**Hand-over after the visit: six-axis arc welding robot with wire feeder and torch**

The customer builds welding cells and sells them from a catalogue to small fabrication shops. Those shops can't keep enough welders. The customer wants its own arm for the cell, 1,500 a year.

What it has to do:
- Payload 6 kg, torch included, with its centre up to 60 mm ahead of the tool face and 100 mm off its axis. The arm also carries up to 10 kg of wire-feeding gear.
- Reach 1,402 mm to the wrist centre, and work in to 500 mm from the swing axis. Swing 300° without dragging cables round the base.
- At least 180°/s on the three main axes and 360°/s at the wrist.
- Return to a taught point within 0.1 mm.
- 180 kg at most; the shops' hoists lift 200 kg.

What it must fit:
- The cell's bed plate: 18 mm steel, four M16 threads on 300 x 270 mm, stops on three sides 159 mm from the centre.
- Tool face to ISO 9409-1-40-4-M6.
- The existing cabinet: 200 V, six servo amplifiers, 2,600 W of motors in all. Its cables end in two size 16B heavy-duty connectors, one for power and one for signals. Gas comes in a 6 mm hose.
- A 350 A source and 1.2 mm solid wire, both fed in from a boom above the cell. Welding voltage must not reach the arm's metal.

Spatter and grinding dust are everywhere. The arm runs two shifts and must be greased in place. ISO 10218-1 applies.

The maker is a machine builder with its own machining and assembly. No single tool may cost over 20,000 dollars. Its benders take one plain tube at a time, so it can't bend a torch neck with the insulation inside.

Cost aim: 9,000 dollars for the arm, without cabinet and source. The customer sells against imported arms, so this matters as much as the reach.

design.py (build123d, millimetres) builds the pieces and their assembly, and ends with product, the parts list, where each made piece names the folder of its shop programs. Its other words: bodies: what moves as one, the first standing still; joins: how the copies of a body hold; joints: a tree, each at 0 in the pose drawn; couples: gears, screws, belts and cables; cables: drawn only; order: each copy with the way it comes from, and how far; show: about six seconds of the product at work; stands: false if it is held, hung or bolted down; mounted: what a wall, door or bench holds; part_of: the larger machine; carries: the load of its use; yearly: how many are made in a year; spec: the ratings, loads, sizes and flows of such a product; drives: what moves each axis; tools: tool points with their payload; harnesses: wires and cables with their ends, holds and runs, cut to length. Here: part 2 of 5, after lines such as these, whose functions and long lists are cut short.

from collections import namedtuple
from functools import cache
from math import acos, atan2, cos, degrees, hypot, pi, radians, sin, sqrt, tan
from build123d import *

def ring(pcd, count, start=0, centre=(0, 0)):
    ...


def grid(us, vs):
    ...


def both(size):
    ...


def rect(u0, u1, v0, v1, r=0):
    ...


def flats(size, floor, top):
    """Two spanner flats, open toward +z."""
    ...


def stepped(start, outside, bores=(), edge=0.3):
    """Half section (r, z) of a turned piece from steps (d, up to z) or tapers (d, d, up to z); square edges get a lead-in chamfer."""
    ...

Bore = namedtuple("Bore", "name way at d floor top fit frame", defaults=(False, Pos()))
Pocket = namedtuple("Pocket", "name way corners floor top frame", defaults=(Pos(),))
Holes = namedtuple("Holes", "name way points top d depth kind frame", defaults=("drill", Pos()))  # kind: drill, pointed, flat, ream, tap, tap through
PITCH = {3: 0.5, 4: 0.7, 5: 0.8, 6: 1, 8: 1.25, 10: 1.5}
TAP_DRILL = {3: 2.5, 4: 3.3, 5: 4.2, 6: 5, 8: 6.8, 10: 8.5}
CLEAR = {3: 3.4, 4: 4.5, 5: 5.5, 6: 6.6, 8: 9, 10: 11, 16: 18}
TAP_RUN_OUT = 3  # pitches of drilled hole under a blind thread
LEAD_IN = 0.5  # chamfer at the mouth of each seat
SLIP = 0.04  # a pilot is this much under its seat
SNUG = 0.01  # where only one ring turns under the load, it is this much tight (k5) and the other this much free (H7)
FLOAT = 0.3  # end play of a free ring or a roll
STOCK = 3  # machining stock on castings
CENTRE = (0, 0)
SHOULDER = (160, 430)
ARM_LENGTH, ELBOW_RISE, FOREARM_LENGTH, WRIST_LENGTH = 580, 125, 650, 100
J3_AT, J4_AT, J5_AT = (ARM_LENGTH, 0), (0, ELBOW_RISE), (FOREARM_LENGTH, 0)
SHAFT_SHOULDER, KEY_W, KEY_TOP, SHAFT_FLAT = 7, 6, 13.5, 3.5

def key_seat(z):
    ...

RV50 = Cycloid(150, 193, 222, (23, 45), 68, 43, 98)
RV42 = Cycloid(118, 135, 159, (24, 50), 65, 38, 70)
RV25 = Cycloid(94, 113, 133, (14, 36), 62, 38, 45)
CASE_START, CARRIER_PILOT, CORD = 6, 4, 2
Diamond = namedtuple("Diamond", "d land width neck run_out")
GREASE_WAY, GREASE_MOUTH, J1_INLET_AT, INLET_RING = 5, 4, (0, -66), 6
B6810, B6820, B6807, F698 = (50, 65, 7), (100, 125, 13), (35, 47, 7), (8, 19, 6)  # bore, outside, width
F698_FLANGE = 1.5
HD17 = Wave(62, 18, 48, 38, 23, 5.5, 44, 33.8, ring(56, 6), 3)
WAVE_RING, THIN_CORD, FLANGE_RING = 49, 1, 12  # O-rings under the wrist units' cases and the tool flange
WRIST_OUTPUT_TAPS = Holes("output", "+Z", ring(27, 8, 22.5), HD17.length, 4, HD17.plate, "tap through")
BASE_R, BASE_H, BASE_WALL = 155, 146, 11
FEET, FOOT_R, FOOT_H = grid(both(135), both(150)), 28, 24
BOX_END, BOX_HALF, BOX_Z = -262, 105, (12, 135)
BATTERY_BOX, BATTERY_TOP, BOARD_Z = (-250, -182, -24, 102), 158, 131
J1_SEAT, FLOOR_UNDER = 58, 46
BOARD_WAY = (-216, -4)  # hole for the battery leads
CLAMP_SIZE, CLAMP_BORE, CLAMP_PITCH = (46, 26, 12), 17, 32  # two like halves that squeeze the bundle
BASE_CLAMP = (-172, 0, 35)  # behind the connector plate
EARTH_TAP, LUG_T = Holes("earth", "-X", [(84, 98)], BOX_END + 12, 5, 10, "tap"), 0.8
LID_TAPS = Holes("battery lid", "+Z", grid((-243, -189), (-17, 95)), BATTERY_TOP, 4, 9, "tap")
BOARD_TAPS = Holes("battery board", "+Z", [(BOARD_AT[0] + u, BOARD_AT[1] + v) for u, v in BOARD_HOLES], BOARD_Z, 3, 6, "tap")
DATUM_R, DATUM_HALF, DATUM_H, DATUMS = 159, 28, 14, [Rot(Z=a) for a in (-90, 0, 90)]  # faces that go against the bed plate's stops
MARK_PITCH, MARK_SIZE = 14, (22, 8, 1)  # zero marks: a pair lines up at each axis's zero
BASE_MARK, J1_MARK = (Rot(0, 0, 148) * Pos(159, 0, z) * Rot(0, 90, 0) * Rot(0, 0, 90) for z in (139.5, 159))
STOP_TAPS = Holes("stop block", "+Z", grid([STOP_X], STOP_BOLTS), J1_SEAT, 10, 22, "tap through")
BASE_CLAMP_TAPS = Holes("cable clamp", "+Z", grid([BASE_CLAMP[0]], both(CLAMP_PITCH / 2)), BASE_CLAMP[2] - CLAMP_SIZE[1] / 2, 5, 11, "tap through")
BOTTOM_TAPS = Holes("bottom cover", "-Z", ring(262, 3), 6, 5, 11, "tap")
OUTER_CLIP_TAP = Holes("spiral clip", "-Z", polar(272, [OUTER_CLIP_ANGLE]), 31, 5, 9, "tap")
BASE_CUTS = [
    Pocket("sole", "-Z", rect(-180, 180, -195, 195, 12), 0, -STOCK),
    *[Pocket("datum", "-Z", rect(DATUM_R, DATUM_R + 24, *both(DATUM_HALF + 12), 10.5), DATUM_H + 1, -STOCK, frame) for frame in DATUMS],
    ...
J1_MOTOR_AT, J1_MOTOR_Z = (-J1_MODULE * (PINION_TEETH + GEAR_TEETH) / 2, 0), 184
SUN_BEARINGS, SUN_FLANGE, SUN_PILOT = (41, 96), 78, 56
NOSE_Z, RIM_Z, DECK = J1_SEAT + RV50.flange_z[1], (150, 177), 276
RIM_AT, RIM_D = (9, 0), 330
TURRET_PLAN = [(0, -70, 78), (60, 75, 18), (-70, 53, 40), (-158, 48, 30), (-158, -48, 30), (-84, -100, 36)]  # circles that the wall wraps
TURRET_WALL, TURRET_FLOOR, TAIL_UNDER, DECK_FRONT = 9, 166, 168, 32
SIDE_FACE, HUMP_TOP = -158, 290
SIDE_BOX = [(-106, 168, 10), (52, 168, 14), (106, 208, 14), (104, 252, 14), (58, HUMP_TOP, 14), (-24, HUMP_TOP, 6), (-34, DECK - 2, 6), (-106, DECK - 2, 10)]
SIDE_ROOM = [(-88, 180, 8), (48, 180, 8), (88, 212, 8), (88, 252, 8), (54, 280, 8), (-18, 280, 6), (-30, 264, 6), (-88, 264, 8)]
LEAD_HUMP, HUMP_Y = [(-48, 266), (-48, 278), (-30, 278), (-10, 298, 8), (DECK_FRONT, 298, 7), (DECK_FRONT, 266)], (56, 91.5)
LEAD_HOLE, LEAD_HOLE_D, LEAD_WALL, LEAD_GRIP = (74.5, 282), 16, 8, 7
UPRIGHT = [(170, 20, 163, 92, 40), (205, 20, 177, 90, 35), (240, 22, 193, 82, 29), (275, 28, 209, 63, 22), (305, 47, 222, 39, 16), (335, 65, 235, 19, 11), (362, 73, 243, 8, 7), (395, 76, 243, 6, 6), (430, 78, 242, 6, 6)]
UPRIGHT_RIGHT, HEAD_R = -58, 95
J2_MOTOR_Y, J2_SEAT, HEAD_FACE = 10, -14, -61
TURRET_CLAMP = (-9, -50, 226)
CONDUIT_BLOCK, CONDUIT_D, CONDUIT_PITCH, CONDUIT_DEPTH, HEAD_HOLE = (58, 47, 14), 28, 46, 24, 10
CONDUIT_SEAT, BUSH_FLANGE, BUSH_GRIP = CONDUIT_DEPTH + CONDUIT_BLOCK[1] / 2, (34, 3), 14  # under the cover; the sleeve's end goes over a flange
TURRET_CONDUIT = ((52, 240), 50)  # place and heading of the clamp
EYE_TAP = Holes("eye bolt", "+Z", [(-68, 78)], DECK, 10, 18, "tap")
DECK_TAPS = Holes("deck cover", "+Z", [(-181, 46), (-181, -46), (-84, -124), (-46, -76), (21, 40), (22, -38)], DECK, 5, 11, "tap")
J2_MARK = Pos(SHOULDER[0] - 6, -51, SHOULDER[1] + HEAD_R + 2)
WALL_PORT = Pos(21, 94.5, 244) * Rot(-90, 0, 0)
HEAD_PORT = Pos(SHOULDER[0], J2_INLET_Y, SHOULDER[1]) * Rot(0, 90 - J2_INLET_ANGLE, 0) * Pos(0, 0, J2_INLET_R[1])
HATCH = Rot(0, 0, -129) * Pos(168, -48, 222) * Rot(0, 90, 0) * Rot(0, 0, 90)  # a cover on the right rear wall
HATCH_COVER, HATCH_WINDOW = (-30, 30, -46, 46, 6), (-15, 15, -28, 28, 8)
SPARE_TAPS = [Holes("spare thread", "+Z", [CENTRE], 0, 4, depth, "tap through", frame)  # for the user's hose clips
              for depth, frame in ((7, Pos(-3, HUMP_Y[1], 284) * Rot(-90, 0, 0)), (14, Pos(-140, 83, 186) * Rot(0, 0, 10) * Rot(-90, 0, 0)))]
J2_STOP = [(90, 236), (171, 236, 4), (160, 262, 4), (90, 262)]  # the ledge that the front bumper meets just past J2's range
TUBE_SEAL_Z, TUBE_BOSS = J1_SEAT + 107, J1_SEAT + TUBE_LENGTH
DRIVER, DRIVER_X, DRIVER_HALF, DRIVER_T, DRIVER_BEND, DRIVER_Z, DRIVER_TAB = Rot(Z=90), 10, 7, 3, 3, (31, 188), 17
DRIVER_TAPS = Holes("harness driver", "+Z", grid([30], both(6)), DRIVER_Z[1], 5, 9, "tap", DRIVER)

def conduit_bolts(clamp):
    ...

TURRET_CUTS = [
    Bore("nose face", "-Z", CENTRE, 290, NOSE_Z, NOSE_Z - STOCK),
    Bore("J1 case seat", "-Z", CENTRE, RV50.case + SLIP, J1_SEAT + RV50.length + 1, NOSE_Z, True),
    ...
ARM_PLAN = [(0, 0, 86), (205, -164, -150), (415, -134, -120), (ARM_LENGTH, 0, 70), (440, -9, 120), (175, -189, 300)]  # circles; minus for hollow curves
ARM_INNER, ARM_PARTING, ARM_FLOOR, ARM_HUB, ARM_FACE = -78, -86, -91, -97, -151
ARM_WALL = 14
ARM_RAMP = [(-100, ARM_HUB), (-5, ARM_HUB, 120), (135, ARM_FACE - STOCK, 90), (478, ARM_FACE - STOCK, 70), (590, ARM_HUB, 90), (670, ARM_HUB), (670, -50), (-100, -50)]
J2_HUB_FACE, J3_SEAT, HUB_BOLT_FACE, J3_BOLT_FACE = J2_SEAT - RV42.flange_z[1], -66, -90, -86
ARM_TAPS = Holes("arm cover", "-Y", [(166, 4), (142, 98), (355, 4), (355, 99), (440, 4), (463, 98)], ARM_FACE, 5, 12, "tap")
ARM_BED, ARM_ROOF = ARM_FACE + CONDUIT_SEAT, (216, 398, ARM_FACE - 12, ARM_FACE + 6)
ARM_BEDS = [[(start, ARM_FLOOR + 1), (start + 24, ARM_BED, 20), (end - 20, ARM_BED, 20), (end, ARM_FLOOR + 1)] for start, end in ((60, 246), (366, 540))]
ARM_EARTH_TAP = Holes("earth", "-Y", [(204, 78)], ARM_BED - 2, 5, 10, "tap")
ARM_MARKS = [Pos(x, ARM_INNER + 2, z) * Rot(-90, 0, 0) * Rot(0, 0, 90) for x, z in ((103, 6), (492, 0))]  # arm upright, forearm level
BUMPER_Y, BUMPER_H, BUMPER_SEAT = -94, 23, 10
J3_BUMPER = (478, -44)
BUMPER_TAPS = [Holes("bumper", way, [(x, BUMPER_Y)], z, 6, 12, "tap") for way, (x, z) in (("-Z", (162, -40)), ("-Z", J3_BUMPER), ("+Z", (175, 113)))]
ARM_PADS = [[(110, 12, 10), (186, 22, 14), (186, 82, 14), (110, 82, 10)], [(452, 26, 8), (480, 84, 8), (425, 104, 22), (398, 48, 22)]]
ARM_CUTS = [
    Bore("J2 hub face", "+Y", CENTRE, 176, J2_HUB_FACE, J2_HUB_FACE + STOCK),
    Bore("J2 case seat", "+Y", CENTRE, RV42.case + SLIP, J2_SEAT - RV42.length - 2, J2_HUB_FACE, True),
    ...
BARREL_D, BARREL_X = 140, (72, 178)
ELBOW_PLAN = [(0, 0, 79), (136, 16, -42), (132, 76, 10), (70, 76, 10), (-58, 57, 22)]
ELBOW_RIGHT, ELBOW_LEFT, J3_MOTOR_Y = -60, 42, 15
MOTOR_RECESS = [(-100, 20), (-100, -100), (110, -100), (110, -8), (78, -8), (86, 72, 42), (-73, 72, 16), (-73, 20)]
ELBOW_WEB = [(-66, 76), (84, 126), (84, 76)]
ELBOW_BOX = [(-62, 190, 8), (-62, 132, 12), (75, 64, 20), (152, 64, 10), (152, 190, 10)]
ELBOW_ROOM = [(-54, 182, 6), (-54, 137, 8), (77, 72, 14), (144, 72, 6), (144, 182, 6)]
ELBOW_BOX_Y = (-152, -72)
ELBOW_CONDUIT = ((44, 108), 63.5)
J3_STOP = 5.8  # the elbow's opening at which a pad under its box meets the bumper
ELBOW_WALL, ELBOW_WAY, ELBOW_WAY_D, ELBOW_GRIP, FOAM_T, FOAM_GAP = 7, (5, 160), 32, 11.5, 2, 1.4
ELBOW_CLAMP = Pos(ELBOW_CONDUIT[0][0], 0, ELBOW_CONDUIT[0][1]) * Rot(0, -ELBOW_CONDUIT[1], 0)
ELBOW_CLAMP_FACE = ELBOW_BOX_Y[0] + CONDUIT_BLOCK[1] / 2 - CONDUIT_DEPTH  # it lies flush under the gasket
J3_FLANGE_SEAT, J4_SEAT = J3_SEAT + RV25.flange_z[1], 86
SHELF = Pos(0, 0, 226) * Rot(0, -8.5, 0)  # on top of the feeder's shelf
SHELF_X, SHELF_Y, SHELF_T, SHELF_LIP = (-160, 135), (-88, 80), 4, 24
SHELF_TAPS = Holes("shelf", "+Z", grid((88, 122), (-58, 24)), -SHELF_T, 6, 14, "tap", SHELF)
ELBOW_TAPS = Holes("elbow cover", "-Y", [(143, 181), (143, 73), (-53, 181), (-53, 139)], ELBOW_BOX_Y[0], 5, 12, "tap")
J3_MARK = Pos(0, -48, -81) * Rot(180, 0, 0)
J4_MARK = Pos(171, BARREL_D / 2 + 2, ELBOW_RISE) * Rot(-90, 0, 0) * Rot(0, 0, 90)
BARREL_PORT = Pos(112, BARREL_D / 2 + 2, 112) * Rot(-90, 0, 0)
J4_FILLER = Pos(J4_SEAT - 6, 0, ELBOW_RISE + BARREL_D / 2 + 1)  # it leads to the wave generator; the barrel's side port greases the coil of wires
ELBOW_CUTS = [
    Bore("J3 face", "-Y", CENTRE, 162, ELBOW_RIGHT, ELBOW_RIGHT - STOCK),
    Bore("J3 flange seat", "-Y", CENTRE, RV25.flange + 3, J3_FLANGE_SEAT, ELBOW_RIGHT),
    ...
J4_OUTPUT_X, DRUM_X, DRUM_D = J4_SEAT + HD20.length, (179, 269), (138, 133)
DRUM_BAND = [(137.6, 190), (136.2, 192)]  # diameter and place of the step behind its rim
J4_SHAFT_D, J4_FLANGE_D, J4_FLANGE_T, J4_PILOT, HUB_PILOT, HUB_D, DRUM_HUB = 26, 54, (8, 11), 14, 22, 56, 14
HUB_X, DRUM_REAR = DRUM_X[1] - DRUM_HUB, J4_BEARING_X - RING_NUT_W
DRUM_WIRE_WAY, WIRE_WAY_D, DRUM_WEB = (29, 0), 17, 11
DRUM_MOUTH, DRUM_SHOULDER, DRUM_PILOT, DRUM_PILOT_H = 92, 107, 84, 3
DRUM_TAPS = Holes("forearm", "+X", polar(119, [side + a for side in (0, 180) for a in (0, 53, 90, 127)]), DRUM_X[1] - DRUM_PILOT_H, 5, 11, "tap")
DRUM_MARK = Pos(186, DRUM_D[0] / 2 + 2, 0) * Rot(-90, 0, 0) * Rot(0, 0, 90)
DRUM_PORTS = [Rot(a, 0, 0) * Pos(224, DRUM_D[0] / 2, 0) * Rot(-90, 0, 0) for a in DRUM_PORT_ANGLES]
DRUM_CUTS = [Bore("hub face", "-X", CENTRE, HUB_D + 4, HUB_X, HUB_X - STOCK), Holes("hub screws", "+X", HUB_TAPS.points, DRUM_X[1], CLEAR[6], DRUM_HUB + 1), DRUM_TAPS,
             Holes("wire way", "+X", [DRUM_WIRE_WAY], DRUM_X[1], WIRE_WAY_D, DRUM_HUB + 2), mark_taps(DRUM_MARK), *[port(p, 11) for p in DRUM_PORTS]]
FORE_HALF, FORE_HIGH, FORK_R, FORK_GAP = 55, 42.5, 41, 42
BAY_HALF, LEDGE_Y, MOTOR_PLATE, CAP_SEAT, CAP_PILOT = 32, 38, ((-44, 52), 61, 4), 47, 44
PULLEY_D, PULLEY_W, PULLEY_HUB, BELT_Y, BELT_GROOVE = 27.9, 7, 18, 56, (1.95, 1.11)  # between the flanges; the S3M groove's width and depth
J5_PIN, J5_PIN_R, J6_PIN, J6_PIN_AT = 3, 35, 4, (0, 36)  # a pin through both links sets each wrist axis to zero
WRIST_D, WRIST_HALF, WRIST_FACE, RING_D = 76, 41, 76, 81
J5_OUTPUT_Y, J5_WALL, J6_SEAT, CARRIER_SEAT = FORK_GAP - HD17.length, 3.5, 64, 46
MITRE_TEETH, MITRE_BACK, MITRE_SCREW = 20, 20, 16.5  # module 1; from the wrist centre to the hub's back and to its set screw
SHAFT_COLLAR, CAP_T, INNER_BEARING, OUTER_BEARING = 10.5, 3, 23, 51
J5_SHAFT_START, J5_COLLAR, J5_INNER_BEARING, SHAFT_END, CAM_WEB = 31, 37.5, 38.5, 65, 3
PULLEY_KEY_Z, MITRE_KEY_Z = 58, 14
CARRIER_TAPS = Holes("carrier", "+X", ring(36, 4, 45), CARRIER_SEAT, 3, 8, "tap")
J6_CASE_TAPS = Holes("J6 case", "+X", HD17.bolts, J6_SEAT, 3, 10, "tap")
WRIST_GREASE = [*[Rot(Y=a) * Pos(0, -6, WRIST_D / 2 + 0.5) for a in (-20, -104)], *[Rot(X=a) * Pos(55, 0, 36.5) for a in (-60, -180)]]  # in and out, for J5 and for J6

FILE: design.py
WRIST_CUTS = [
    Bore("left face", "+Y", CENTRE, WRIST_D + 4, WRIST_HALF, WRIST_HALF + 2),
    Bore("J5 case room", "+Y", CENTRE, HD17.case + 2, J5_OUTPUT_Y + 1.5, WRIST_HALF),
    Bore("J5 output seat", "+Y", CENTRE, HD17.output + SLIP, J5_OUTPUT_Y, J5_OUTPUT_Y + 1.5, True),
    Bore("right face", "-Y", CENTRE, WRIST_D + 4, -WRIST_HALF, -WRIST_HALF - 2),
    Bore("bearing seat", "-Y", CENTRE, B6807[1] - SNUG, B6807[2] - WRIST_HALF, -WRIST_HALF, True),
    Bore("gear room", "-Y", CENTRE, 43.5, J5_OUTPUT_Y - J5_WALL, B6807[2] - WRIST_HALF),
    Bore("front face", "+X", CENTRE, RING_D + 4, WRIST_FACE, WRIST_FACE + 2),
    Bore("J6 case seat", "+X", CENTRE, HD17.case + SLIP, J6_SEAT, WRIST_FACE, True),
    Bore("carrier room", "+X", CENTRE, 48, CARRIER_SEAT, J6_SEAT),
    Bore("carrier seat", "+X", CENTRE, 24, 17, CARRIER_SEAT, True),
    Holes("J5 output screws", "+Y", WRIST_OUTPUT_TAPS.points, J5_OUTPUT_Y, CLEAR[4], J5_WALL + 1),
    Holes("end screw way", "+Y", [CENTRE], J5_OUTPUT_Y, 8, J5_WALL + 1),
    Holes("zero pin", "-Y", [(0, J5_PIN_R)], -WRIST_HALF, J5_PIN, 6),
    CARRIER_TAPS, J6_CASE_TAPS, *[Holes("grease port", "+Z", [CENTRE], 0, 5, 18, "tap through", frame) for frame in WRIST_GREASE]]
# Turned pieces of the wrist have their z measured from the wrist centre.
CAP_FACE, CAP_BORE, JOURNAL = OUTER_BEARING - F698_FLANGE, F698[1] + SNUG, F698[0] + SNUG / 2  # seats H7 and k5
LEFT_CAP = stepped(J5_INNER_BEARING + F698_FLANGE, [(CAP_PILOT - SLIP, CAP_SEAT), (63, CAP_SEAT + CAP_T)], [(CAP_BORE, CAP_FACE), (23, 25, CAP_SEAT + CAP_T)])
# The reducer's crossed roller locates the wrist. The fork's bearing is tight in the wrist only, and floats on the cap's journal (g6).
FORK_FLOAT, FORK_JOURNAL = 0.5, B6807[0] - 0.02
RIGHT_CAP = stepped(INNER_BEARING + F698_FLANGE, [(28, WRIST_HALF - B6807[2] - 3), (FORK_JOURNAL - 2, FORK_JOURNAL, WRIST_HALF - B6807[2] - 1), (FORK_JOURNAL, WRIST_HALF + FORK_FLOAT), (38, CAP_PILOT - 1, FORK_GAP),
                                                   (CAP_PILOT - 1, CAP_PILOT - SLIP, FORK_GAP + LEAD_IN), (CAP_PILOT - SLIP, CAP_SEAT), (63, CAP_SEAT + CAP_T)], [(CAP_BORE, CAP_FACE), (23, 25, CAP_SEAT + CAP_T)])
CAP_CUTS = [Holes("screws", "+Z", HD17.bolts, CAP_SEAT + CAP_T, CLEAR[3], CAP_T + 0.5)]
# J6's cam screw clamps cam, inner rings and spacer on the shaft's collar, and the cam stays clear of the shaft's end.
# A wave washer under the outer flange takes up the lengths' scatter, and seats the inner flange the way the mitre gear pushes it.
CAM_GAP, SPRING_ROOM, WAVE_WASHER = 0.5, 1, (24, 19.3, 0.3)
SHAFT_SPACER = stepped(INNER_BEARING + F698[2], [(SHAFT_COLLAR, OUTER_BEARING - F698[2])], [(F698[0] + 0.1, OUTER_BEARING - F698[2])], 0.2)
J6_CARRIER = stepped(INNER_BEARING + F698_FLANGE, [(24 - SLIP, CARRIER_SEAT), (45, CAP_FACE)], [(CAP_BORE, CAP_FACE - SPRING_ROOM), (WAVE_WASHER[0] + 1, CAP_FACE)])
J6_CARRIER_CUTS = [Holes("screws", "+Z", CARRIER_TAPS.points, CAP_FACE, CLEAR[3], CAP_T + 0.5)]
J5_SHAFT = stepped(J5_SHAFT_START, [(F698[0], J5_COLLAR), (SHAFT_COLLAR, J5_INNER_BEARING), (JOURNAL, SHAFT_END)])
MITRE_SHAFT = stepped(8, [(F698[0], MITRE_BACK), (SHAFT_COLLAR, INNER_BEARING), (JOURNAL, SHAFT_END)])
PULLEY_SEAT = [Pocket("outer flat", "+X", rect(-9, 9, SHAFT_END - 6, SHAFT_END + 4, 3.5), SHAFT_FLAT, F698[0] / 2), key_seat(PULLEY_KEY_Z)]
J5_SHAFT_CUTS = [*PULLEY_SEAT, Pocket("inner flat", "+X", rect(-9, 9, J5_SHAFT_START - 4, J5_INNER_BEARING - 2, 3.5), SHAFT_FLAT, F698[0] / 2),
                 Holes("end screw", "-Z", [CENTRE], J5_SHAFT_START, 3, 7, "tap")]
MITRE_SHAFT_CUTS = [*PULLEY_SEAT, key_seat(MITRE_KEY_Z), Pocket("inner flat", "+X", rect(-9, 9, 4, MITRE_BACK - 1, 3.5), SHAFT_FLAT, F698[0] / 2),
                    Holes("end screw", "+Z", [CENTRE], SHAFT_END, 3, 7, "tap")]
PULLEY_TAP = Holes("set screw", "+X", [(0, PULLEY_W)], PULLEY_HUB / 2, 3, 6, "tap through")
MITRE_TAP = Holes("set screw", "+X", [(0, MITRE_SCREW)], 8, 3, 5, "tap through")
J6_CASE_FRONT, J6_OUTPUT_X, RING_SEAT, RING_FACE = J6_SEAT + HD17.case_h, J6_SEAT + HD17.length, 85, 88
END_RING = stepped(WRIST_FACE + 0.3, [(RING_D, RING_FACE)], [(HD17.case + 0.1, J6_CASE_FRONT), (49, RING_SEAT), (63, RING_FACE)], 0.8)
END_RING_CUTS = [Holes("screws", "+Z", HD17.bolts, RING_SEAT, CLEAR[3], 3.5), Holes("zero pin", "+Z", [J6_PIN_AT], RING_FACE, J6_PIN, 7)]
# Tool flange to ISO 9409-1-40-4-M6; z from its face. The screws' counterbores leave eight lands of its recess.
ISO_RIM, ISO_RECESS, ISO_PCD, ISO_DOWEL, RECESS_DEPTH = 50, 25, 40, 6, 7
FLANGE_BACK = J6_OUTPUT_X - WRIST_LENGTH
FLANGE_RING_SEAT = (FLANGE_RING + 2 * CORD, FLANGE_BACK + 0.8 * CORD)  # the flange is blind, and shuts J6's grease in
TOOL_FLANGE = stepped(FLANGE_BACK - 1.5, [(ISO_RIM, 0)], [(HD17.output + SLIP, FLANGE_BACK), FLANGE_RING_SEAT, (0, -RECESS_DEPTH), (ISO_RECESS, 0)], 0.5)
FLANGE_TAPS = Holes("tool screws", "+Z", ring(ISO_PCD, 4, 45), 0, 6, 8.2, "tap")
DOWEL_AT, FLANGE_SCREW_SEAT = (0, ISO_PCD / 2), -8
TOOL_FLANGE_CUTS = [FLANGE_TAPS, Holes("dowel", "+Z", [DOWEL_AT], 0, ISO_DOWEL, 7, "ream"),
                    *[Bore("screw head", "+Z", p, 7.5, FLANGE_SCREW_SEAT, 0) for p in WRIST_OUTPUT_TAPS.points],
                    Holes("output screws", "+Z", WRIST_OUTPUT_TAPS.points, FLANGE_SCREW_SEAT, CLEAR[4], 6)]

# ---------------------------------------------------------------- torch: z along J6 from the flange, y toward the torch
TORCH_OFFSET, MOUNT_T, MOUNT_SEAT, MOUNT_PILOT, HOLDER_D = 110, 12, 5.5, 3, 46
TORCH_AT, SENSOR_DOWEL_R, SENSOR_DOWEL = (0, TORCH_OFFSET), 31, (4, 10)  # the dowel clocks the sensor
SENSOR_DIAMOND = Diamond(SENSOR_DOWEL[0] - 0.01, 0.8, 3.5, 3.3, 0.5)  # the clamp centres the sensor, so this end is a diamond with its lands across the radius
SENSOR_SHANK = SENSOR_DOWEL[0] + 0.02  # ground to p6, and pressed into the clamp
MOUNT_PLAN = [(0, 0, 29), (10, 62, 10), (-10, 62, 10)]
CLAMP_BOLTS, TORCH_CLAMP_H, SLIT, PINCH_FACE = grid(both(10), [61]), 40, 2, 122
MOUNT_CUTS = [Holes("screw heads", "+Z", FLANGE_TAPS.points, MOUNT_T, 11, MOUNT_T - MOUNT_SEAT, "flat"),
              Holes("screws", "-Z", FLANGE_TAPS.points + CLAMP_BOLTS, 0, CLEAR[6], MOUNT_T + 0.5),
              Holes("dowel", "-Z", [DOWEL_AT], 0, ISO_DOWEL + 0.03, 6.5, "ream"), Holes("zero pin", "-Z", [J6_PIN_AT], 0, J6_PIN, MOUNT_T + 0.5)]
TORCH_CLAMP_PLAN = [(-20, 50, 4), (20, 50, 4), (20, 80, 11), (47, 98, 4), (47, PINCH_FACE, 4), (28, PINCH_FACE, 10.5), (17, 139, 20), (-29, 139, 28), (-29, 95, 20), (-20, 80, 11)]
TORCH_CLAMP_TAPS = Holes("mount screws", "-Z", CLAMP_BOLTS, 0, 6, 15, "tap")
PINCH_TAPS = Holes("pinch threads", "+Y", grid([38.5], (22, 34)), TORCH_OFFSET - SLIT / 2, 5, 20, "tap through")
SENSOR_DOWEL_HOLE = Holes("dowel", "+Z", [(0, TORCH_OFFSET - SENSOR_DOWEL_R)], TORCH_CLAMP_H, SENSOR_DOWEL[0], 7, "ream")  # clocks the sensor
TORCH_CLAMP_CUTS = [Pocket("step", "-Z", rect(-42, 60, 84, 152, 11), 16, 0), Bore("holder seat", "+Z", TORCH_AT, HOLDER_D, -0.5, TORCH_CLAMP_H, True), TORCH_CLAMP_TAPS,
                    Holes("pinch screws", "+Y", PINCH_TAPS.points, PINCH_FACE, CLEAR[5], 11.2), PINCH_TAPS, SENSOR_DOWEL_HOLE]
SENSOR_Z, SENSOR_SEAT, SENSOR_TAIL = (-6, 55, 88), MOUNT_T + TORCH_CLAMP_H, -18  # its back, the start of its boot, its nose; its flange on the clamp; the cable's end
SENSOR_LEAD_R = 34  # the switch's lead leaves the torch cable and passes outside the clamp
NOSE_END, NOSE_BORE, CONTACT_Z, CONTACT_D, CONTACT_SLEEVE = 102, 21, (59, 81), 14, 18  # the sensor's contact lies deep in its insulating nose
# The neck is a copper conductor, with a PTFE sleeve shrunk onto it, in a dead jacket; the plug and the insulator keep it centred
NECK_D, JACKET_BORE, CONDUCTOR_D, CONDUCTOR_BORE, CREEPAGE = 16, 13, 11, 8, 4
NECK_SLEEVE = (11.8, CONDUCTOR_D)
# Both tubes are rolled to one even arc with short ends, so that the jacket slides on along it: that takes 0.35 of its 0.6 of radial play
NECK_START, NECK_RUNS, NECK_BEND, NECK_R = 96, (19, 16), 31, 240
NECK_END = Pos(0, -NECK_R, NECK_RUNS[0]) * Rot(NECK_BEND, 0, 0) * Pos(0, NECK_R, NECK_RUNS[1])
JACKET_PIVOT = Pos(0, -NECK_R, NECK_RUNS[0]) * Rot(NECK_BEND / 2, 0, 0) * Pos(Y=-13)  # it swings on about this point
# The plug is silver-soldered to the bare conductor by torch, before the sleeve goes on.
# From the jacket's start: the socket is a union nut, which presses the keyed plug into the contact's cone through an insulating bush
PLUG_BACK, PLUG_TAIL, PLUG_BORE, PLUG_SEAT, CONE_Z, CONE_D, NECK_KEY, NECK_KEY_R = -32, 10, 7, -12, (-24, -14), (11, 16), 4, 8
JOINT_GAP, BUSH_SHOULDER, SOCKET_THREAD, SOCKET_ENDS = 0.05, (7, 11), 26, (-7.5, 26)
NECK_PLUG = stepped(PLUG_BACK, [(PLUG_TAIL - SLIP, CONE_Z[0]), (*CONE_D, CONE_Z[1]), (NOSE_BORE - 0.2, -CREEPAGE)], [(PLUG_BORE, PLUG_SEAT), (CONDUCTOR_D + JOINT_GAP, -CREEPAGE)])
NECK_PLUG_CUTS = [Pocket("keyway", "+Y", rect(*both(NECK_KEY / 2), CONE_Z[1] - 2.5, 0, 1.9), NECK_KEY_R, NOSE_BORE / 2)]
NECK_BUSH = stepped(-CREEPAGE, [(NOSE_BORE - SLIP, BUSH_SHOULDER[0]), (24, BUSH_SHOULDER[1]), (19, SOCKET_ENDS[1])], [(JACKET_BORE + 1, 0), (NECK_D + JOINT_GAP, NECK_RUNS[0]), (NECK_D + JOINT_GAP, NECK_D + 0.5, SOCKET_ENDS[1])])
NECK_SOCKET = stepped(SOCKET_ENDS[0], [(30, 18), (30, 24, SOCKET_ENDS[1])], [(SOCKET_THREAD, BUSH_SHOULDER[0]), (SOCKET_THREAD - 1.5, BUSH_SHOULDER[1]), (19.1, SOCKET_ENDS[1])])
SOCKET_FLATS = flats(27, 13, SOCKET_ENDS[1])
NECK_RING_Z, NIPPLE_T = NECK_START + PLUG_BACK + 4, 1.8
NECK_THREAD, HOLDER_THREAD, TIP_THREAD, INSULATOR_THREAD, GAS_BORE = 16, 9, 12, 22, 5.6
# The M6 x 45 tip ends just inside the nozzle, which then stays 3.5 clear of both plates of a square fillet
NOZZLE_END, TIP_RECESS, TIP_LENGTH, STICK_OUT = 98, 1, 45, 14
TIP_END = NOZZLE_END - TIP_RECESS
TIP_BACK = TIP_END - TIP_LENGTH
TIP_SEAT, TIP_TAP_END, GAS_BORE_END = TIP_BACK + 8, TIP_BACK - 2, TIP_BACK - 4
WELD_WIRE, TIP_BORE, TIP_MOUTH = 1.2, 1.4, 3.6
LINER_D, LINER_BORE = 4, 1.8  # the wire runs in it up to the contact tip, and the gas round it
# The nozzle's pieces have their z from the jacket's end.
INSULATOR = stepped(-NECK_THREAD + 1, [(24, -9), (20.6, -7), (INSULATOR_THREAD, 8)], [(NECK_D, 0), (15, CREEPAGE), (12.1, 8)])
NOZZLE_HOLDER = stepped(-9, [(25, 30), (25, 21.5, 38)], [(INSULATOR_THREAD, 10), (INSULATOR_THREAD - 1, 13), (17, 26), (18, 38)])
NOZZLE_HEXAGON = (23, 22)  # across its flats, and long
NOZZLE = stepped(28, [(17, 18, 28.5), (18, 36), (16.6, 38), (19, 78), (19, 16, NOZZLE_END)], [(14, 78), (14, 13, 78.2), (13, NOZZLE_END)], 0)
HOLDER_BACK = CREEPAGE - 10
TIP_HOLDER = stepped(HOLDER_BACK, [(8, HOLDER_THREAD, HOLDER_BACK + 0.5), (HOLDER_THREAD, CREEPAGE - 2), (7.6, CREEPAGE), (12, 24), (12, 10, 26), (10, TIP_SEAT)],
                     [(GAS_BORE, GAS_BORE_END), (GAS_BORE, 5, GAS_BORE_END + 0.1), (5, TIP_TAP_END), (6, TIP_SEAT)], 0)
GAS_HOLES = Holes("gas holes", "+X", [(0, 32), (0, 38)], 5, 2, 11)
TIP_CONE = (TIP_MOUTH - TIP_BORE) / 2 / tan(radians(30))  # a cone of 60 degrees leads the wire in
CONTACT_TIP = stepped(TIP_BACK, [(5, 6, TIP_BACK + 0.5), (6, TIP_SEAT - 2), (4.6, TIP_SEAT), (8, TIP_END - 12), (8, 5, TIP_END)], [(TIP_MOUTH, TIP_BORE, TIP_BACK + TIP_CONE), (TIP_BORE, TIP_END)], 0)
HOLDER_FLATS, TIP_FLATS = flats(9, TIP_SEAT - 7, TIP_SEAT), flats(7, TIP_END - 19, TIP_END)

# ---------------------------------------------------------------- wire feeder, on the shelf
FEED_PLATE, FEED_FOOT = (-114, 86, 33, 177), (-104, 48, -42, 22)
WIRE_AT, FEED_SHAFT_AT, KNOBS_X = (-26, 118), (-12, 90), (-92, 59)
# A plastic pinion drives both lower rolls, and each of these the upper one, which hangs on a sprung arm; module 1
FEED_TEETH, ROLL_TEETH, FEED_BACKLASH, FEED_GEARS_Y = 28, 38, 0.15, (-16.5, -21)
LOWER_Z, UPPER_Z = (WIRE_AT[1] + v for v in both(ROLL_TEETH / 2))
ROLLS_X = [FEED_SHAFT_AT[0] + u for u in both(sqrt(((FEED_TEETH + ROLL_TEETH) / 2) ** 2 - (LOWER_Z - FEED_SHAFT_AT[1]) ** 2))]
ARM_PIVOTS, CHAMBER_Y, ARM_RECESS_Y = grid([FEED_SHAFT_AT[0] + u for u in both(7)], [148]), -16, -10
GEARBOX_PLAN = [(*FEED_SHAFT_AT, 39), (-14, 152, 10), (-54, 146, 10)]
FEED_MOTOR = Pos(-6, 43, 135) * Rot(0, 79, 0)
MOTOR_SPIGOT = (32, 6, 18)  # diameter, from, to
SPIGOT_TAP = Holes("motor", "-X", [(0, 13)], -22, 5, 7, "tap through", FEED_MOTOR)
ROLL_AXLE, ROLL_D, ROLL_H, WINDOW_T, GUIDE_BORE = 8, 37.6, 24, 4, 2
ROLL_TAPS = Holes("axles", "-Y", grid(ROLLS_X, [LOWER_Z]) + ARM_PIVOTS, CHAMBER_Y - ROLL_H - FLOAT, 5, 13, "tap")
PRESSURE_TAPS = [ROLL_TAPS._replace(points=[(x, UPPER_Z)]) for x in ROLLS_X]
FEED_SHAFT_TAP, FEED_FLAT = Holes("pinion", "+Z", [CENTRE], 18, 5, 11, "tap"), 5
SPRING_WIRE, SPRING_D, SPRING_FREE, SPRING_FITTED, SPRING_SEAT = 1.6, 12, 37, 29, 150  # 68 N each, 200 N on the wire
WINDOW_TAPS = Holes("window", "-Y", grid((-102, 74), [56]), -48, 4, 9, "tap")
KNOBS_Y, KNOB_STUD, KNOB_TAP = -34, 12, Holes("stud", "-Z", [CENTRE], 0, 6, 15, "tap")
OUTLET_END, VALVE_AT = 150, (92, 56)
TERMINAL_AT, TERMINAL_Z, WELD_CLAMP = (105, -64), 108, (-140, -54, CLAMP_SIZE[1] / 2)  # of the welding source's cable
WELD_CLAMP_TAPS = Holes("cable clamp", "+Z", grid([WELD_CLAMP[0]], [WELD_CLAMP[1] + v for v in both(CLAMP_PITCH / 2)]), 0, 5, SHELF_T, "tap through")
SHELF_BOLT_TAP = Holes("bolt", "+Z", [(-118, 60)], 0, 8, SHELF_T, "tap through")
FEEDER_TAPS = Holes("feeder", "-Z", grid((-88, 32), (-30, 10)), 0, 6, 14, "tap")
VALVE_TAPS = Holes("valve", "-Z", grid([VALVE_AT[0] + u for u in both(10)], [VALVE_AT[1]]), 0, 4, 8, "tap")
SHELF_WAYS, SHELF_WAY_D, LIP_HOLES = [(-56, 51), (22, 51)], 20, (-58, 14)
LIP_CUTS = [Holes("tie holes", "+Y", grid(LIP_HOLES, [-16]), SHELF_Y[1], 4.5, SHELF_T + 1)]
VALVE_PORTS, VALVE_Z, UNION_THREAD = (34, 28, 76), 18, 10  # inlet, outlet and the union's end, from its middle
PLATE_Y, PLATE_LEDGE = (-6, 4), (-62, 44, 10, 16)  # the insulating plate's faces; its ledge's ends, height and reach
FRAME_TAPS = Holes("plate", "+Y", [(-96, 44), (52, 74), (38, 76), (52, 42), (-84, 80)], PLATE_Y[0], 5, 10, "tap through")
FRAME_FOOT_TAPS = Holes("foot", "-Z", grid((-60, 4), [WIRE_AT[0]]), FEED_PLATE[2], 6, 13, "tap")
GEARBOX_TAPS = Holes("gearbox", "-Y", [(27, 84), (-42, 58), (-60, 142), (-14, 160)], PLATE_Y[1], 5, 10, "tap")
FEED_SHAFT_D, OUTLET_PILOT, OUTLET_EAR = 12, 16, 6  # the outlet is pushed straight into its pilot; two screws through its housing's ears hold and clock it
OUTLET_TAPS = Holes("outlet", "+X", grid([WIRE_AT[0]], [WIRE_AT[1] + v for v in both(25)]), FEED_PLATE[1] - 2, 5, 12, "tap through")
FOOT_CUTS = [FEEDER_TAPS, Holes("frame screw heads", "-Z", FRAME_FOOT_TAPS.points, 0, 19, 15, "flat"), Holes("frame screws", "-Z", FRAME_FOOT_TAPS.points, 15, CLEAR[6], 19)]
FEED_PLATE_CUTS = [Holes("gearbox screw heads", "-Y", GEARBOX_TAPS.points, PLATE_Y[0], 10, 5.5, "flat"),
                   Holes("screws", "-Y", FRAME_TAPS.points + GEARBOX_TAPS.points, PLATE_Y[0], CLEAR[5], 10.5),
                   Holes("shaft way", "-Y", [FEED_SHAFT_AT], PLATE_Y[0], FEED_SHAFT_D + 1, 10.5)]
STAY_SIDE, STAY_Y = [(FEED_PLATE[1] + 2, 0, 1), (132, 0, 1), (122, WIRE_AT[1] - 18, 1), (102, WIRE_AT[1] - 18, 1), (FEED_PLATE[1] + 2, 70, 1)], (-42, -8)
STAY_TAPS = Holes("shelf", "-Z", grid((98, 120), [WIRE_AT[0]]), 0, 6, 14, "tap")


# ---------------------------------------------------------------- sketches and features

WAYS = {"+X": Vector(1, 0, 0), "-X": Vector(-1, 0, 0), "+Y": Vector(0, 1, 0), "-Y": Vector(0, -1, 0), "+Z": Vector(0, 0, 1), "-Z": Vector(0, 0, -1)}
CUT, KEEP = Mode.SUBTRACT, Mode.INTERSECT

def across(axis, level):
    """The sketch plane across an axis."""
    return {"X": Plane.YZ.offset(level), "Y": Plane.XZ.offset(-level), "Z": Plane.XY.offset(level)}[axis[-1]]


def at(way, point, level):
    """The place at a point of such a plane whose z looks along way."""
    return Plane(across(way, level).from_local_coords(tuple(point)), WAYS["+Y" if way[1] == "X" else "+X"], WAYS[way]).location


def closed(arcs):
    """A face bounded by arcs (start, middle, end) or sharp corners, and the lines between them."""
    edges = []
    for arc, following in zip(arcs, arcs[1:] + arcs[:1]):
        if (arc[0] - arc[2]).length > 1e-6:
            edges.append(Edge.make_three_point_arc(*arc))
        if (arc[2] - following[0]).length > 1e-6:
            edges.append(Edge.make_line(arc[2], following[0]))
    return Face(Wire(edges))


def outline(corners):
    """A polygon through corners (u, v), rounded where a radius follows."""
    if sum(a[0] * b[1] - a[1] * b[0] for a, b in zip(corners, corners[1:] + corners[:1])) < 0:
        corners = corners[::-1]
    arcs = []
    for before, corner, after in zip(corners[-1:] + corners, corners, corners[1:] + corners[:1]):
        p, r = Vector(corner[:2]), sum(corner[2:])
        a, b = ((Vector(q[:2]) - p).normalized() for q in (before, after))
        half = radians(a.get_angle(b)) / 2
        arcs.append((p + a * (r / tan(half)), p + (a + b).normalized() * (r / sin(half) - r), p + b * (r / tan(half))) if r else (p, p, p))
    return closed(arcs)


def wrap(circles, grow=0):
    """The outline that a belt takes anticlockwise round circles (u, v, r); a negative radius presses it in from outside."""
    circles = [(u, v, r + grow) for u, v, r in circles]
    normals = [atan2(b[1] - a[1], b[0] - a[0]) - acos((a[2] - b[2]) / hypot(b[0] - a[0], b[1] - a[1])) for a, b in zip(circles, circles[1:] + circles[:1])]
    arcs = []
    for (u, v, r), start, end in zip(circles, normals[-1:] + normals, normals):
        turn = (end - start) % (2 * pi) - (2 * pi if r < 0 else 0)
        arcs.append([Vector(u + r * cos(start + turn * t), v + r * sin(start + turn * t)) for t in (0, 0.5, 1)])
    return closed(arcs)


def disc(d, centre=CENTRE):
    return Pos(*centre) * Face(Wire.make_circle(d / 2))


def panel(*sizes):
    return outline(rect(*sizes))


def pad(axis, sketch, start, end, taper=0, edge=0, mode=Mode.ADD, frame=Pos()):
    """Extrudes a sketch along an axis from one level to another, with draft, and rounds its far edge."""
    way = WAYS["+" + axis[-1]] * (1 if end > start else -1)
    with BuildPart(mode=Mode.PRIVATE) as feature:
        extrude(across(axis, start) * sketch, abs(end - start), dir=way)
        if taper:
            draft([f for f in feature.faces() if abs(f.normal_at().dot(way)) < 0.5], Plane(across(axis, start).origin, z_dir=way), taper)
        if edge:
            fillet(feature.faces().sort_by(Axis((0, 0, 0), way))[-1].edges(), edge)
    add(frame * feature.part, mode=mode)


def turned(section, place=Pos(), mode=Mode.ADD):
    """Revolves a half section (r, z) about the z of a place."""
    revolve(place * (Plane.XZ * outline(section)), Axis.Z.located(place), mode=mode)


def blend(part, radius, where=lambda middle: True):
    """Fillets the edges in which the last feature met the body."""
    fillet([e for e in part.edges(Select.NEW) if where(e @ 0.5)], radius)


def machine(cuts):
    """Cuts bores, pockets and holes."""
    for cut in cuts:
        if isinstance(cut, Pocket):
            pad(cut.way, outline(cut.corners), cut.floor, cut.top, mode=CUT, frame=cut.frame)
        elif isinstance(cut, Bore):
            r, h = cut.d / 2, abs(cut.top - cut.floor)
            mouth = [(r, h - LEAD_IN), (r + LEAD_IN, h)] if cut.fit else [(r, h)]
            turned([(0, 0), (r, 0), *mouth, (0, h)], cut.frame * at(cut.way, cut.at, cut.floor), CUT)
        else:
            steps = [(cut.d, -cut.depth)]
            if cut.kind == "tap":
                steps.append((TAP_DRILL[cut.d], -cut.depth - TAP_RUN_OUT * PITCH[cut.d]))
            if cut.kind == "pointed":
                steps.append((cut.d, 0.2, -cut.depth - 0.3 * cut.d))
            if cut.kind == "ream":
                steps.append((round(cut.d) - 0.2, -cut.depth - 1))
            hole = Solid.revolve(Plane.XZ * outline(stepped(0, steps, edge=0)), 360, Axis.Z)
            add([cut.frame * at(cut.way, p, cut.top) * hole for p in cut.points], mode=CUT)


def mark_pad(frame):
    pad("Z", panel(*both(MARK_SIZE[0] / 2 + 1), *both(MARK_SIZE[1] / 2 + 1), 2), -7, 0, frame=frame)


def port_pad(frame):
    pad("Z", disc(14), -6, 0, frame=frame)


def conduit_rib(clamp, face, root):
    """Leaves the rib that a clamp stands on out of a room."""
    pad("Y", wrap([(*p, 8) for p in conduit_bolts(clamp)]), root, face + CONDUIT_SEAT, taper=1, mode=CUT)


def flank(module, teeth, backlash):
    """Radius and half angle of an involute tooth, from root to tip."""
    pitch, pressure = module * teeth / 2, radians(20)
    base, root, tip = pitch * cos(pressure), pitch - 1.25 * module, pitch + module
    half = (pi / 2 * module - backlash) / (2 * pitch) + tan(pressure) - pressure
    radii = [root + (tip - root) * k / 4 for k in range(5)]
    return [(r, half - tan(a := acos(min(base / r, 1))) + a) for r in radii]


def toothed(module, teeth, backlash):
    """The outline of a spur gear with a tooth on +x."""
    side, arcs = flank(module, teeth, backlash)[::2], []
    for k in range(teeth):
        for hand, points in ((-1, side), (1, side[::-1])):
            arcs.append([Vector(r * cos(2 * pi * k / teeth + hand * a), r * sin(2 * pi * k / teeth + hand * a)) for r, a in points])
    return closed(arcs)


def casting(skin, room, cuts):
    with BuildPart() as piece:
        add(skin)
        add(room, mode=CUT)
        machine(cuts)
    return piece.part


# ---------------------------------------------------------------- castings: the skin, the room that the cores leave, the machined piece

@cache
def base_skin():
    with BuildPart() as skin:
        for x, y in FEET:
            pad("Z", wrap([(x, y, FOOT_R), (0.62 * x, 0.62 * y, 52)]), -STOCK, 50, taper=2)
        turned([(0, -STOCK), (240, -STOCK), (240, FOOT_H + 2), (180, FOOT_H + 2, 12), (150, 42), (0, 42)], mode=KEEP)
        turned([(0, -STOCK), (BASE_R + 2, -STOCK), (BASE_R - 1, BASE_H + STOCK), (0, BASE_H + STOCK)])
        blend(skin, 6, lambda middle: middle.Z > 0)
        pad("X", panel(*both(BOX_HALF), *BOX_Z, 9), -100, BOX_END - STOCK)
        blend(skin, 3, lambda middle: middle.Z > FLOOR_UNDER)
        pad("Z", panel(*BATTERY_BOX, 7), BOX_Z[1] - 10, BATTERY_TOP + STOCK, taper=1)
        blend(skin, 5)
        for frame in DATUMS:
            pad("Z", panel(BASE_R - 15, DATUM_R + STOCK, *both(DATUM_HALF), 2), -STOCK, DATUM_H, taper=2, frame=frame)
        mark_pad(BASE_MARK)
    return skin.part


@cache
def base_room():
    """The pot above the floor; the cable way under it and through the connector box; the battery's compartment"""
    inner = BASE_R - BASE_WALL
    x0, x1, y0, y1 = BATTERY_BOX
    with BuildPart() as room:
        pad("X", panel(*both(BOX_HALF - 14), BOX_Z[0] + 8, BOX_Z[1] - 8, 8), -120, BOX_END - STOCK - 1)
        pad("Z", disc(2 * BASE_R), FLOOR_UNDER - 1, BASE_H, mode=CUT)
        pad("Z", panel(*BATTERY_BOX, 7), BOARD_Z - 13, BASE_H, mode=CUT)
        turned([(0, -STOCK - 1), (inner + 2, -STOCK - 1), (inner + 1, FLOOR_UNDER - 2, 6), (35, FLOOR_UNDER - 2, 6), (35, J1_SEAT + CARRIER_PILOT), (84, J1_SEAT + CARRIER_PILOT, 3),
                (90, J1_SEAT - 2, 4), (inner, J1_SEAT - 2, 6), (inner + 1, BASE_H + STOCK + 1), (0, BASE_H + STOCK + 1)])
        pad("Y", outline([(-125, 11), (-143, 11), (-160, BOX_Z[0] + 8), (-160, FLOOR_UNDER - 4), (-125, FLOOR_UNDER - 4)]), -30, 30)
        pad("Z", panel(-137, -114, -39, 39, 4), FLOOR_UNDER, J1_SEAT + STOCK, mode=CUT)
        pad("Y", panel(-10, 10, FLOOR_UNDER - 3, J1_SEAT + 3, 0.8), -BASE_R, J1_INLET_AT[1] - 10, mode=CUT)
        for point in STOP_TAPS.points:
            pad("Z", disc(22, point), FLOOR_UNDER, FLOOR_UNDER - 8, mode=CUT)
        pad("Z", panel(BASE_CLAMP[0] - 8, BASE_CLAMP[0] + 8, -26, 26, 4), BOX_Z[0] + 1, BASE_CLAMP_TAPS.top, mode=CUT)
        pad("X", disc(15, EARTH_TAP.points[0]) + Pos(*EARTH_TAP.points[0]) * panel(0, 12, -3, 3), EARTH_TAP.top + 18, EARTH_TAP.top - STOCK, mode=CUT)
        pad("Z", panel(x0 + 7, x1 - 7, y0 + 7, y1 - 7, 4) - [disc(13, p) for p in LID_TAPS.points], BOARD_Z - 5, BATTERY_TOP + STOCK + 1)
        for point in BOTTOM_TAPS.points:
            pad("Z", wrap([(*point, 8), (1.13 * point[0], 1.13 * point[1], 7)]), FLOOR_UNDER, BOTTOM_TAPS.top + 1, taper=1, mode=CUT)
            pad("Z", disc(14, point), BOTTOM_TAPS.top + 1, BOTTOM_TAPS.top - STOCK, taper=1, mode=CUT)
        for point in OUTER_CLIP_TAP.points:
            pad("Z", wrap([(*point, 7), (1.1 * point[0], 1.1 * point[1], 6)]), FLOOR_UNDER, OUTER_CLIP_TAP.top, taper=1, mode=CUT)
        for point in BOARD_TAPS.points:
            pad("Z", disc(8, point), BOARD_Z - 6, BOARD_Z, mode=CUT)
        pad("Z", disc(20, BOARD_WAY), BOARD_Z - 20, BOARD_Z)
    return room.part


def make_base():
    return casting(base_skin(), base_room(), BASE_CUTS)


def upright(rows, wall=0):
    """Sections of the turret's upright, or of the room in it."""
    return [across("Z", z) * outline([(rear + wall, UPRIGHT_RIGHT + wall, 5), (front - wall, UPRIGHT_RIGHT + wall, 14 - wall),
                                      (front - wall, front_y - wall, 14 + front_y - wall), ((rear + front) / 2, 0.8 * rear_y + 0.2 * front_y + 2 - wall, 70),
                                      (rear + wall, rear_y - wall, 5)]) for z, rear, front, rear_y, front_y in rows]


@cache
def turret_skin():
    with BuildPart() as ledge:  # for the rating plate
        pad("Z", outline([(72, 60, 4), (72, 114, 10), (-62, 114, 10), (-124, 79, 6), (-124, 60, 4)]), RIM_Z[1] - 4, 229, taper=2, edge=2)
        pad("Z", disc(RIM_D - 8, RIM_AT), RIM_Z[1] - 5, RIM_Z[1])
        blend(ledge, 5)
    with BuildPart() as skin:
        pad("Z", wrap(TURRET_PLAN, 1), TAIL_UNDER, DECK + STOCK, taper=1)
        pad("Z", panel(DECK_FRONT, 200, -200, 200), RIM_Z[0], DECK + STOCK, mode=CUT)
        loft(upright(UPRIGHT))
        turned([(0, HEAD_FACE - STOCK), (HEAD_R, HEAD_FACE - STOCK), (HEAD_R, -36, 90), (HEAD_R - 9, J2_MOTOR_Y + 2, 5), (0, J2_MOTOR_Y + 2)], at("+Y", SHOULDER, 0))
        blend(skin, 8)
        pad("Z", disc(RIM_D, RIM_AT), *RIM_Z, taper=2, edge=7)
        turned([(0, NOSE_Z - STOCK), (114, NOSE_Z - STOCK), (115, RIM_Z[0] + 1), (0, RIM_Z[0] + 1)])  # nose round the reducer
        pad("Z", disc(72, J1_MOTOR_AT), RIM_Z[0] + 1, J1_SEAT + 60, taper=2, edge=4)  # bulge round the pinion
        pad("Z", panel(105, 139, -9, 9, 3), RIM_Z[0] + 1, NOSE_Z - STOCK, taper=1.5)  # J1 stop lug
        pad("Y", outline(SIDE_BOX), UPRIGHT_RIGHT + 1, SIDE_FACE - STOCK)
        pad("Y", outline(LEAD_HUMP), *HUMP_Y, edge=5)
        add(split(ledge.part, Plane.XY.offset(RIM_Z[1]), mode=Mode.PRIVATE))
        pad("Y", outline(J2_STOP), -50, -110, edge=3)
        blend(skin, 5)
        pad("Y", panel(117, 137, 277, 287, 3), UPRIGHT_RIGHT + 1, UPRIGHT_RIGHT - 3, taper=10)
        pad("Z", panel(*HATCH_COVER), -5, 0, frame=HATCH)
        pad("Z", disc(8), -4, 0, frame=SPARE_TAPS[1].frame)
        for x in (-38, 26):  # ears that guard the zero mark
            pad("Y", wrap([(SHOULDER[0] + x, SHOULDER[1] + HEAD_R - 1, 8), (SHOULDER[0] + x, SHOULDER[1] + HEAD_R - 18, 15)]), -59, -44, edge=2)
        for frame in (J1_MARK, J2_MARK):
            mark_pad(frame)
        for frame in (WALL_PORT, HEAD_PORT):
            port_pad(frame)
    return skin.part


@cache
def turret_room():
    """The motor's and cables' room, the hollow of the upright, the gear chamber and the J2 pocket"""
    inside = wrap(TURRET_PLAN, -TURRET_WALL - 2)
    with BuildPart() as room:
        pad("Z", inside & panel(-200, DECK_FRONT - 9, -200, 200), TURRET_FLOOR, DECK - 16)
        pad("Z", (inside & outline([(-200, -200), (-54, -200), (-54, -68), (-38, -52), (-30, -60), (19, -60), (19, -52), (15, -48), (15, 50), (-37, 52), (-54, 68), (-54, 200), (-200, 200)])), DECK - 17, HUMP_TOP + 12)
        loft(upright(UPRIGHT[:6], TURRET_WALL))
        pad("X", panel(-44, 50, TURRET_FLOOR + 8, DECK - 18, 8), 0, 60)
        pad("Y", outline(SIDE_ROOM), -68, SIDE_FACE - STOCK - 1)
        pad("Y", panel(-8, DECK_FRONT - LEAD_WALL, 250, 293, 5), HUMP_Y[0] + 7, HUMP_Y[1] - 6)
        pad("Y", panel(-24, 14, 250, 271, 5), 40, HUMP_Y[1] - 12)
        (x, z), heading = TURRET_CONDUIT
        pad("X", panel(SIDE_FACE - STOCK - 1, SIDE_FACE + 48, -23, 23), 0, 50, frame=Pos(x, 0, z) * Rot(0, -heading, 0))
        conduit_rib(TURRET_CONDUIT, SIDE_FACE, -67)
        pad("Z", panel(*HATCH_WINDOW), -16, 1, frame=HATCH)
        for point, d in ((EYE_TAP.points[0], 21), (DECK_TAPS.points[2], 22)):
            pad("Z", disc(d, point), DECK - 30, HUMP_TOP + 12, mode=CUT)
        pad("Z", panel(-190, J1_MOTOR_AT[0] + 66, -66, 66, 10), TURRET_FLOOR - 1, J1_MOTOR_Z + STOCK, mode=CUT)
        pad("Z", panel(-200, -105, -200, 200), TURRET_FLOOR - 1, TAIL_UNDER + TURRET_WALL, mode=CUT)
        pad("Z", disc(84), TURRET_FLOOR - 1, TUBE_BOSS, edge=3, mode=CUT)
        pad("Z", panel(24.5, 44, -13, 13, 3), TURRET_FLOOR - 1, DRIVER_TAPS.top, mode=CUT, frame=DRIVER)
        pad("Z", panel(TURRET_CLAMP[0] - 25, TURRET_CLAMP[0] + 32, TURRET_CLAMP[1] - 8, TURRET_CLAMP[1] + 8, 4), TURRET_FLOOR - 1, TURRET_CLAMP_TAPS.top, mode=CUT)
        turned(stepped(NOSE_Z - STOCK - 1, [(RV50.case - 6, J1_SEAT + RV50.length - 2), (168, J1_SEAT + SUN_BEARINGS[1] - STOCK), (40, TUBE_BOSS + 8)], edge=0))
        turned(stepped(HEAD_FACE - STOCK - 1, [(RV42.flange - 1, -39), (RV42.case - 1, -21), (34, J2_MOTOR_Y + STOCK)], edge=0), at("+Y", SHOULDER, 0))
    return room.part


def make_turret():
    return casting(turret_skin(), turret_room(), TURRET_CUTS)


@cache
def arm_skin():
    with BuildPart() as skin:
        pad("Y", wrap(ARM_PLAN), ARM_PARTING, ARM_FACE - 10, taper=1.5)
        pad("Z", outline(ARM_RAMP), -120, 140, mode=KEEP)
        fillet([e for e in skin.edges() if max((e @ 0).Y, (e @ 1).Y) < ARM_PARTING - 1 and not (e.geom_type == GeomType.LINE and abs((e % 0).Z) > 0.999)], 5)
        pad("Y", wrap(ARM_PLAN), ARM_PARTING, ARM_INNER, taper=1.5, edge=6)
        pad("Y", disc(168), ARM_PARTING + 1, J2_HUB_FACE + STOCK, taper=2)
        pad("Y", disc(134, J3_AT), ARM_PARTING + 1, J3_SEAT + CARRIER_PILOT + STOCK, taper=12)
        for corners in ARM_PADS:
            pad("Y", outline(corners), ARM_INNER - 1, ARM_INNER + 3, taper=25)
        for tap in BUMPER_TAPS:
            pad("Z", disc(30, tap.points[0]), tap.top - 30 * WAYS[tap.way].Z, tap.top)
            blend(skin, 3)
        for frame in ARM_MARKS:
            mark_pad(frame)
    return skin.part


@cache
def arm_room():
    """The cable channel with its roof and bosses, and the cup for the J2 reducer."""
    with BuildPart() as room:
        pad("Y", wrap(ARM_PLAN, 2 - ARM_WALL), ARM_FACE - 10, ARM_FLOOR, taper=2, edge=5)
        pad("Y", disc(170), ARM_FLOOR + 1, ARM_HUB, taper=10, mode=CUT)
        for x, z in ARM_TAPS.points:
            pad("Y", wrap([(x, z, 9), (x, z + (20 if z > 50 else -20), 12)]), ARM_FLOOR + 1, ARM_FACE - 11, taper=1.5, mode=CUT)
        for section in (*map(outline, ARM_BEDS), panel(*ARM_ROOF, 2)):
            pad("Z", section, -120, 140, mode=CUT)
        pad("Y", disc(15, ARM_EARTH_TAP.points[0]), ARM_BED + 1, ARM_EARTH_TAP.top - STOCK, taper=3, mode=CUT)
        pad("Y", disc(RV42.case - 6), J2_HUB_FACE + STOCK + 1, J2_SEAT - RV42.length + 1, taper=3)
    return room.part


def make_lower_arm():
    return casting(arm_skin(), arm_room(), ARM_CUTS)


@cache
def elbow_skin():
    with BuildPart() as skin:
        pad("Y", wrap(ELBOW_PLAN), ELBOW_LEFT, ELBOW_RIGHT + 2, edge=4)
        pad("Z", outline([(-90, -70), (92, -70, 40), (150, -20), (150, 10), (92, ELBOW_LEFT + 6, 40), (-90, ELBOW_LEFT + 6)]), -90, 100, mode=KEEP)  # the neck narrows into the barrel
        turned([(0, BARREL_X[0] - STOCK), (BARREL_D / 2, BARREL_X[0] - STOCK, 16), (BARREL_D / 2, BARREL_X[1] + STOCK), (0, BARREL_X[1] + STOCK)], at("+X", J4_AT, 0))
        blend(skin, 5)
        pad("Y", outline(MOTOR_RECESS), J3_MOTOR_Y + STOCK, ELBOW_LEFT + 2, mode=CUT)
        pad("Y", disc(154), ELBOW_RIGHT + 8, ELBOW_RIGHT - STOCK)
        pad("Y", outline(ELBOW_WEB), ELBOW_LEFT - 7, ELBOW_LEFT)
        pad("Y", outline(ELBOW_BOX), ELBOW_BOX_Y[0] - STOCK, ELBOW_BOX_Y[1], taper=-1, edge=5)
        loft([across("Y", y) * panel(80, x, z0, z1, 10) for y, x, z0, z1 in ((-140, 151, 66, 188), (-75, 166, 66, 188), (-20, 174, 68, 184))], ruled=True)  # the box flows into the barrel
        for y in {y for _, y in SHELF_TAPS.points}:
            pad("Z", panel(78, 132, y - 9, y + 9, 8), -64, STOCK - SHELF_T, frame=SHELF)
        pad("Y", panel(98, 142, 100, 128, 6), 55, BARREL_PORT.position.Y, edge=2)
        pad("Z", disc(30, (ARM_LENGTH - J3_BUMPER[0], BUMPER_Y)), 78, BUMPER_H - J3_BUMPER[1], frame=Rot(Y=J3_STOP))
        pad("Z", disc(14), -9, 0, frame=J4_FILLER)
        for frame in (J3_MARK, J4_MARK):
            mark_pad(frame)
    return skin.part


@cache
def elbow_room():
    """The cable box with its ways, the J4 barrel and the J3 pocket"""
    outer = ELBOW_BOX_Y[0] - STOCK - 1
    with BuildPart() as room:
        pad("Y", outline(ELBOW_ROOM) - [disc(14, p) for p in ELBOW_TAPS.points], outer, ELBOW_BOX_Y[1] - ELBOW_WALL)
        pad("Y", panel(96, 138, 88, 164, 12), ELBOW_BOX_Y[1] - 10, -30)
        pad("Y", panel(-22, 2 - CONDUIT_BLOCK[2] / 2, -31, 31, 1), ELBOW_BOX_Y[1], outer, mode=CUT, frame=ELBOW_CLAMP)
        pad("X", panel(outer, ELBOW_BOX_Y[0] + 48, -23, 23), -34, 0, frame=ELBOW_CLAMP)
        conduit_rib(ELBOW_CONDUIT, ELBOW_CLAMP_FACE, ELBOW_BOX_Y[1] - 6)
        turned([(0, BARREL_X[0] - STOCK - 1), (21, BARREL_X[0] - STOCK - 1), (21, J4_SEAT + 5), (59.5, J4_SEAT + 5, 2), (59.5, BARREL_X[1] + STOCK + 1), (0, BARREL_X[1] + STOCK + 1)], at("+X", J4_AT, 0))
        turned(stepped(ELBOW_RIGHT - STOCK - 1, [(RV25.flange - 3, J3_FLANGE_SEAT - STOCK), (RV25.case - 6, -5), (34, J3_MOTOR_Y + STOCK + 1)], edge=0), at("+Y", CENTRE, 0))
    return room.part


def make_elbow_housing():
    return casting(elbow_skin(), elbow_room(), ELBOW_CUTS)


def drum_outside(stock=0):
    shoulder, face = DRUM_X[0] - stock, DRUM_TAPS.top + stock
    start, r, pilot = DRUM_REAR - stock, (B6820[0] + SNUG) / 2 + stock, (DRUM_PILOT - SLIP) / 2 + stock
    journal = [(r + 1, shoulder)] if stock else [(r, BARREL_X[1]), (DRUM_SHOULDER / 2, BARREL_X[1]), (DRUM_SHOULDER / 2, shoulder)]
    return [(r - LEAD_IN, start), (r, start + LEAD_IN), *journal, (DRUM_D[0] / 2, shoulder), *[(d / 2, x) for d, x in DRUM_BAND], (DRUM_D[1] / 2, face),
            (pilot, face), (pilot, DRUM_X[1] + stock - LEAD_IN), (pilot - LEAD_IN, DRUM_X[1] + stock)]


def drum_skin(stock=0):
    with BuildPart() as skin:
        turned([(0, DRUM_REAR - stock), *drum_outside(stock), (0, DRUM_X[1] + stock)], at("+X", CENTRE, 0))
        mark_pad(DRUM_MARK)
        for frame in DRUM_PORTS:
            port_pad(frame)
    return skin.part


def drum_room(stock=0):
    """The room for the coil of wires, and the hub"""
    mouth, hub, web, start = DRUM_MOUTH / 2 - stock, HUB_X - stock, DRUM_X[1] - DRUM_WEB, DRUM_REAR - STOCK - 1
    with BuildPart() as room:
        turned([(0, start), (mouth, start), (mouth, 188), (60, 188, 5), (60, 238, 8), (52, 248, 5), (52, web, 4), (HUB_D / 2 + 0.5, web, 2), (HUB_D / 2, HUB_X), *[(HUB_D / 2 - 0.5, hub)] * bool(stock), (0, hub)], at("+X", CENTRE, 0))
        pad("X", disc(WIRE_WAY_D + 4.5, DRUM_WIRE_WAY), hub - 1, web)  # for the grommet's lip
    return room.part


def make_drum():
    with BuildPart() as drum:
        add(drum_skin())
        add(drum_room(), mode=CUT)
        pad("X", disc(HUB_PILOT), HUB_X, DRUM_X[1], mode=CUT)
        machine(DRUM_CUTS)
    return drum.part
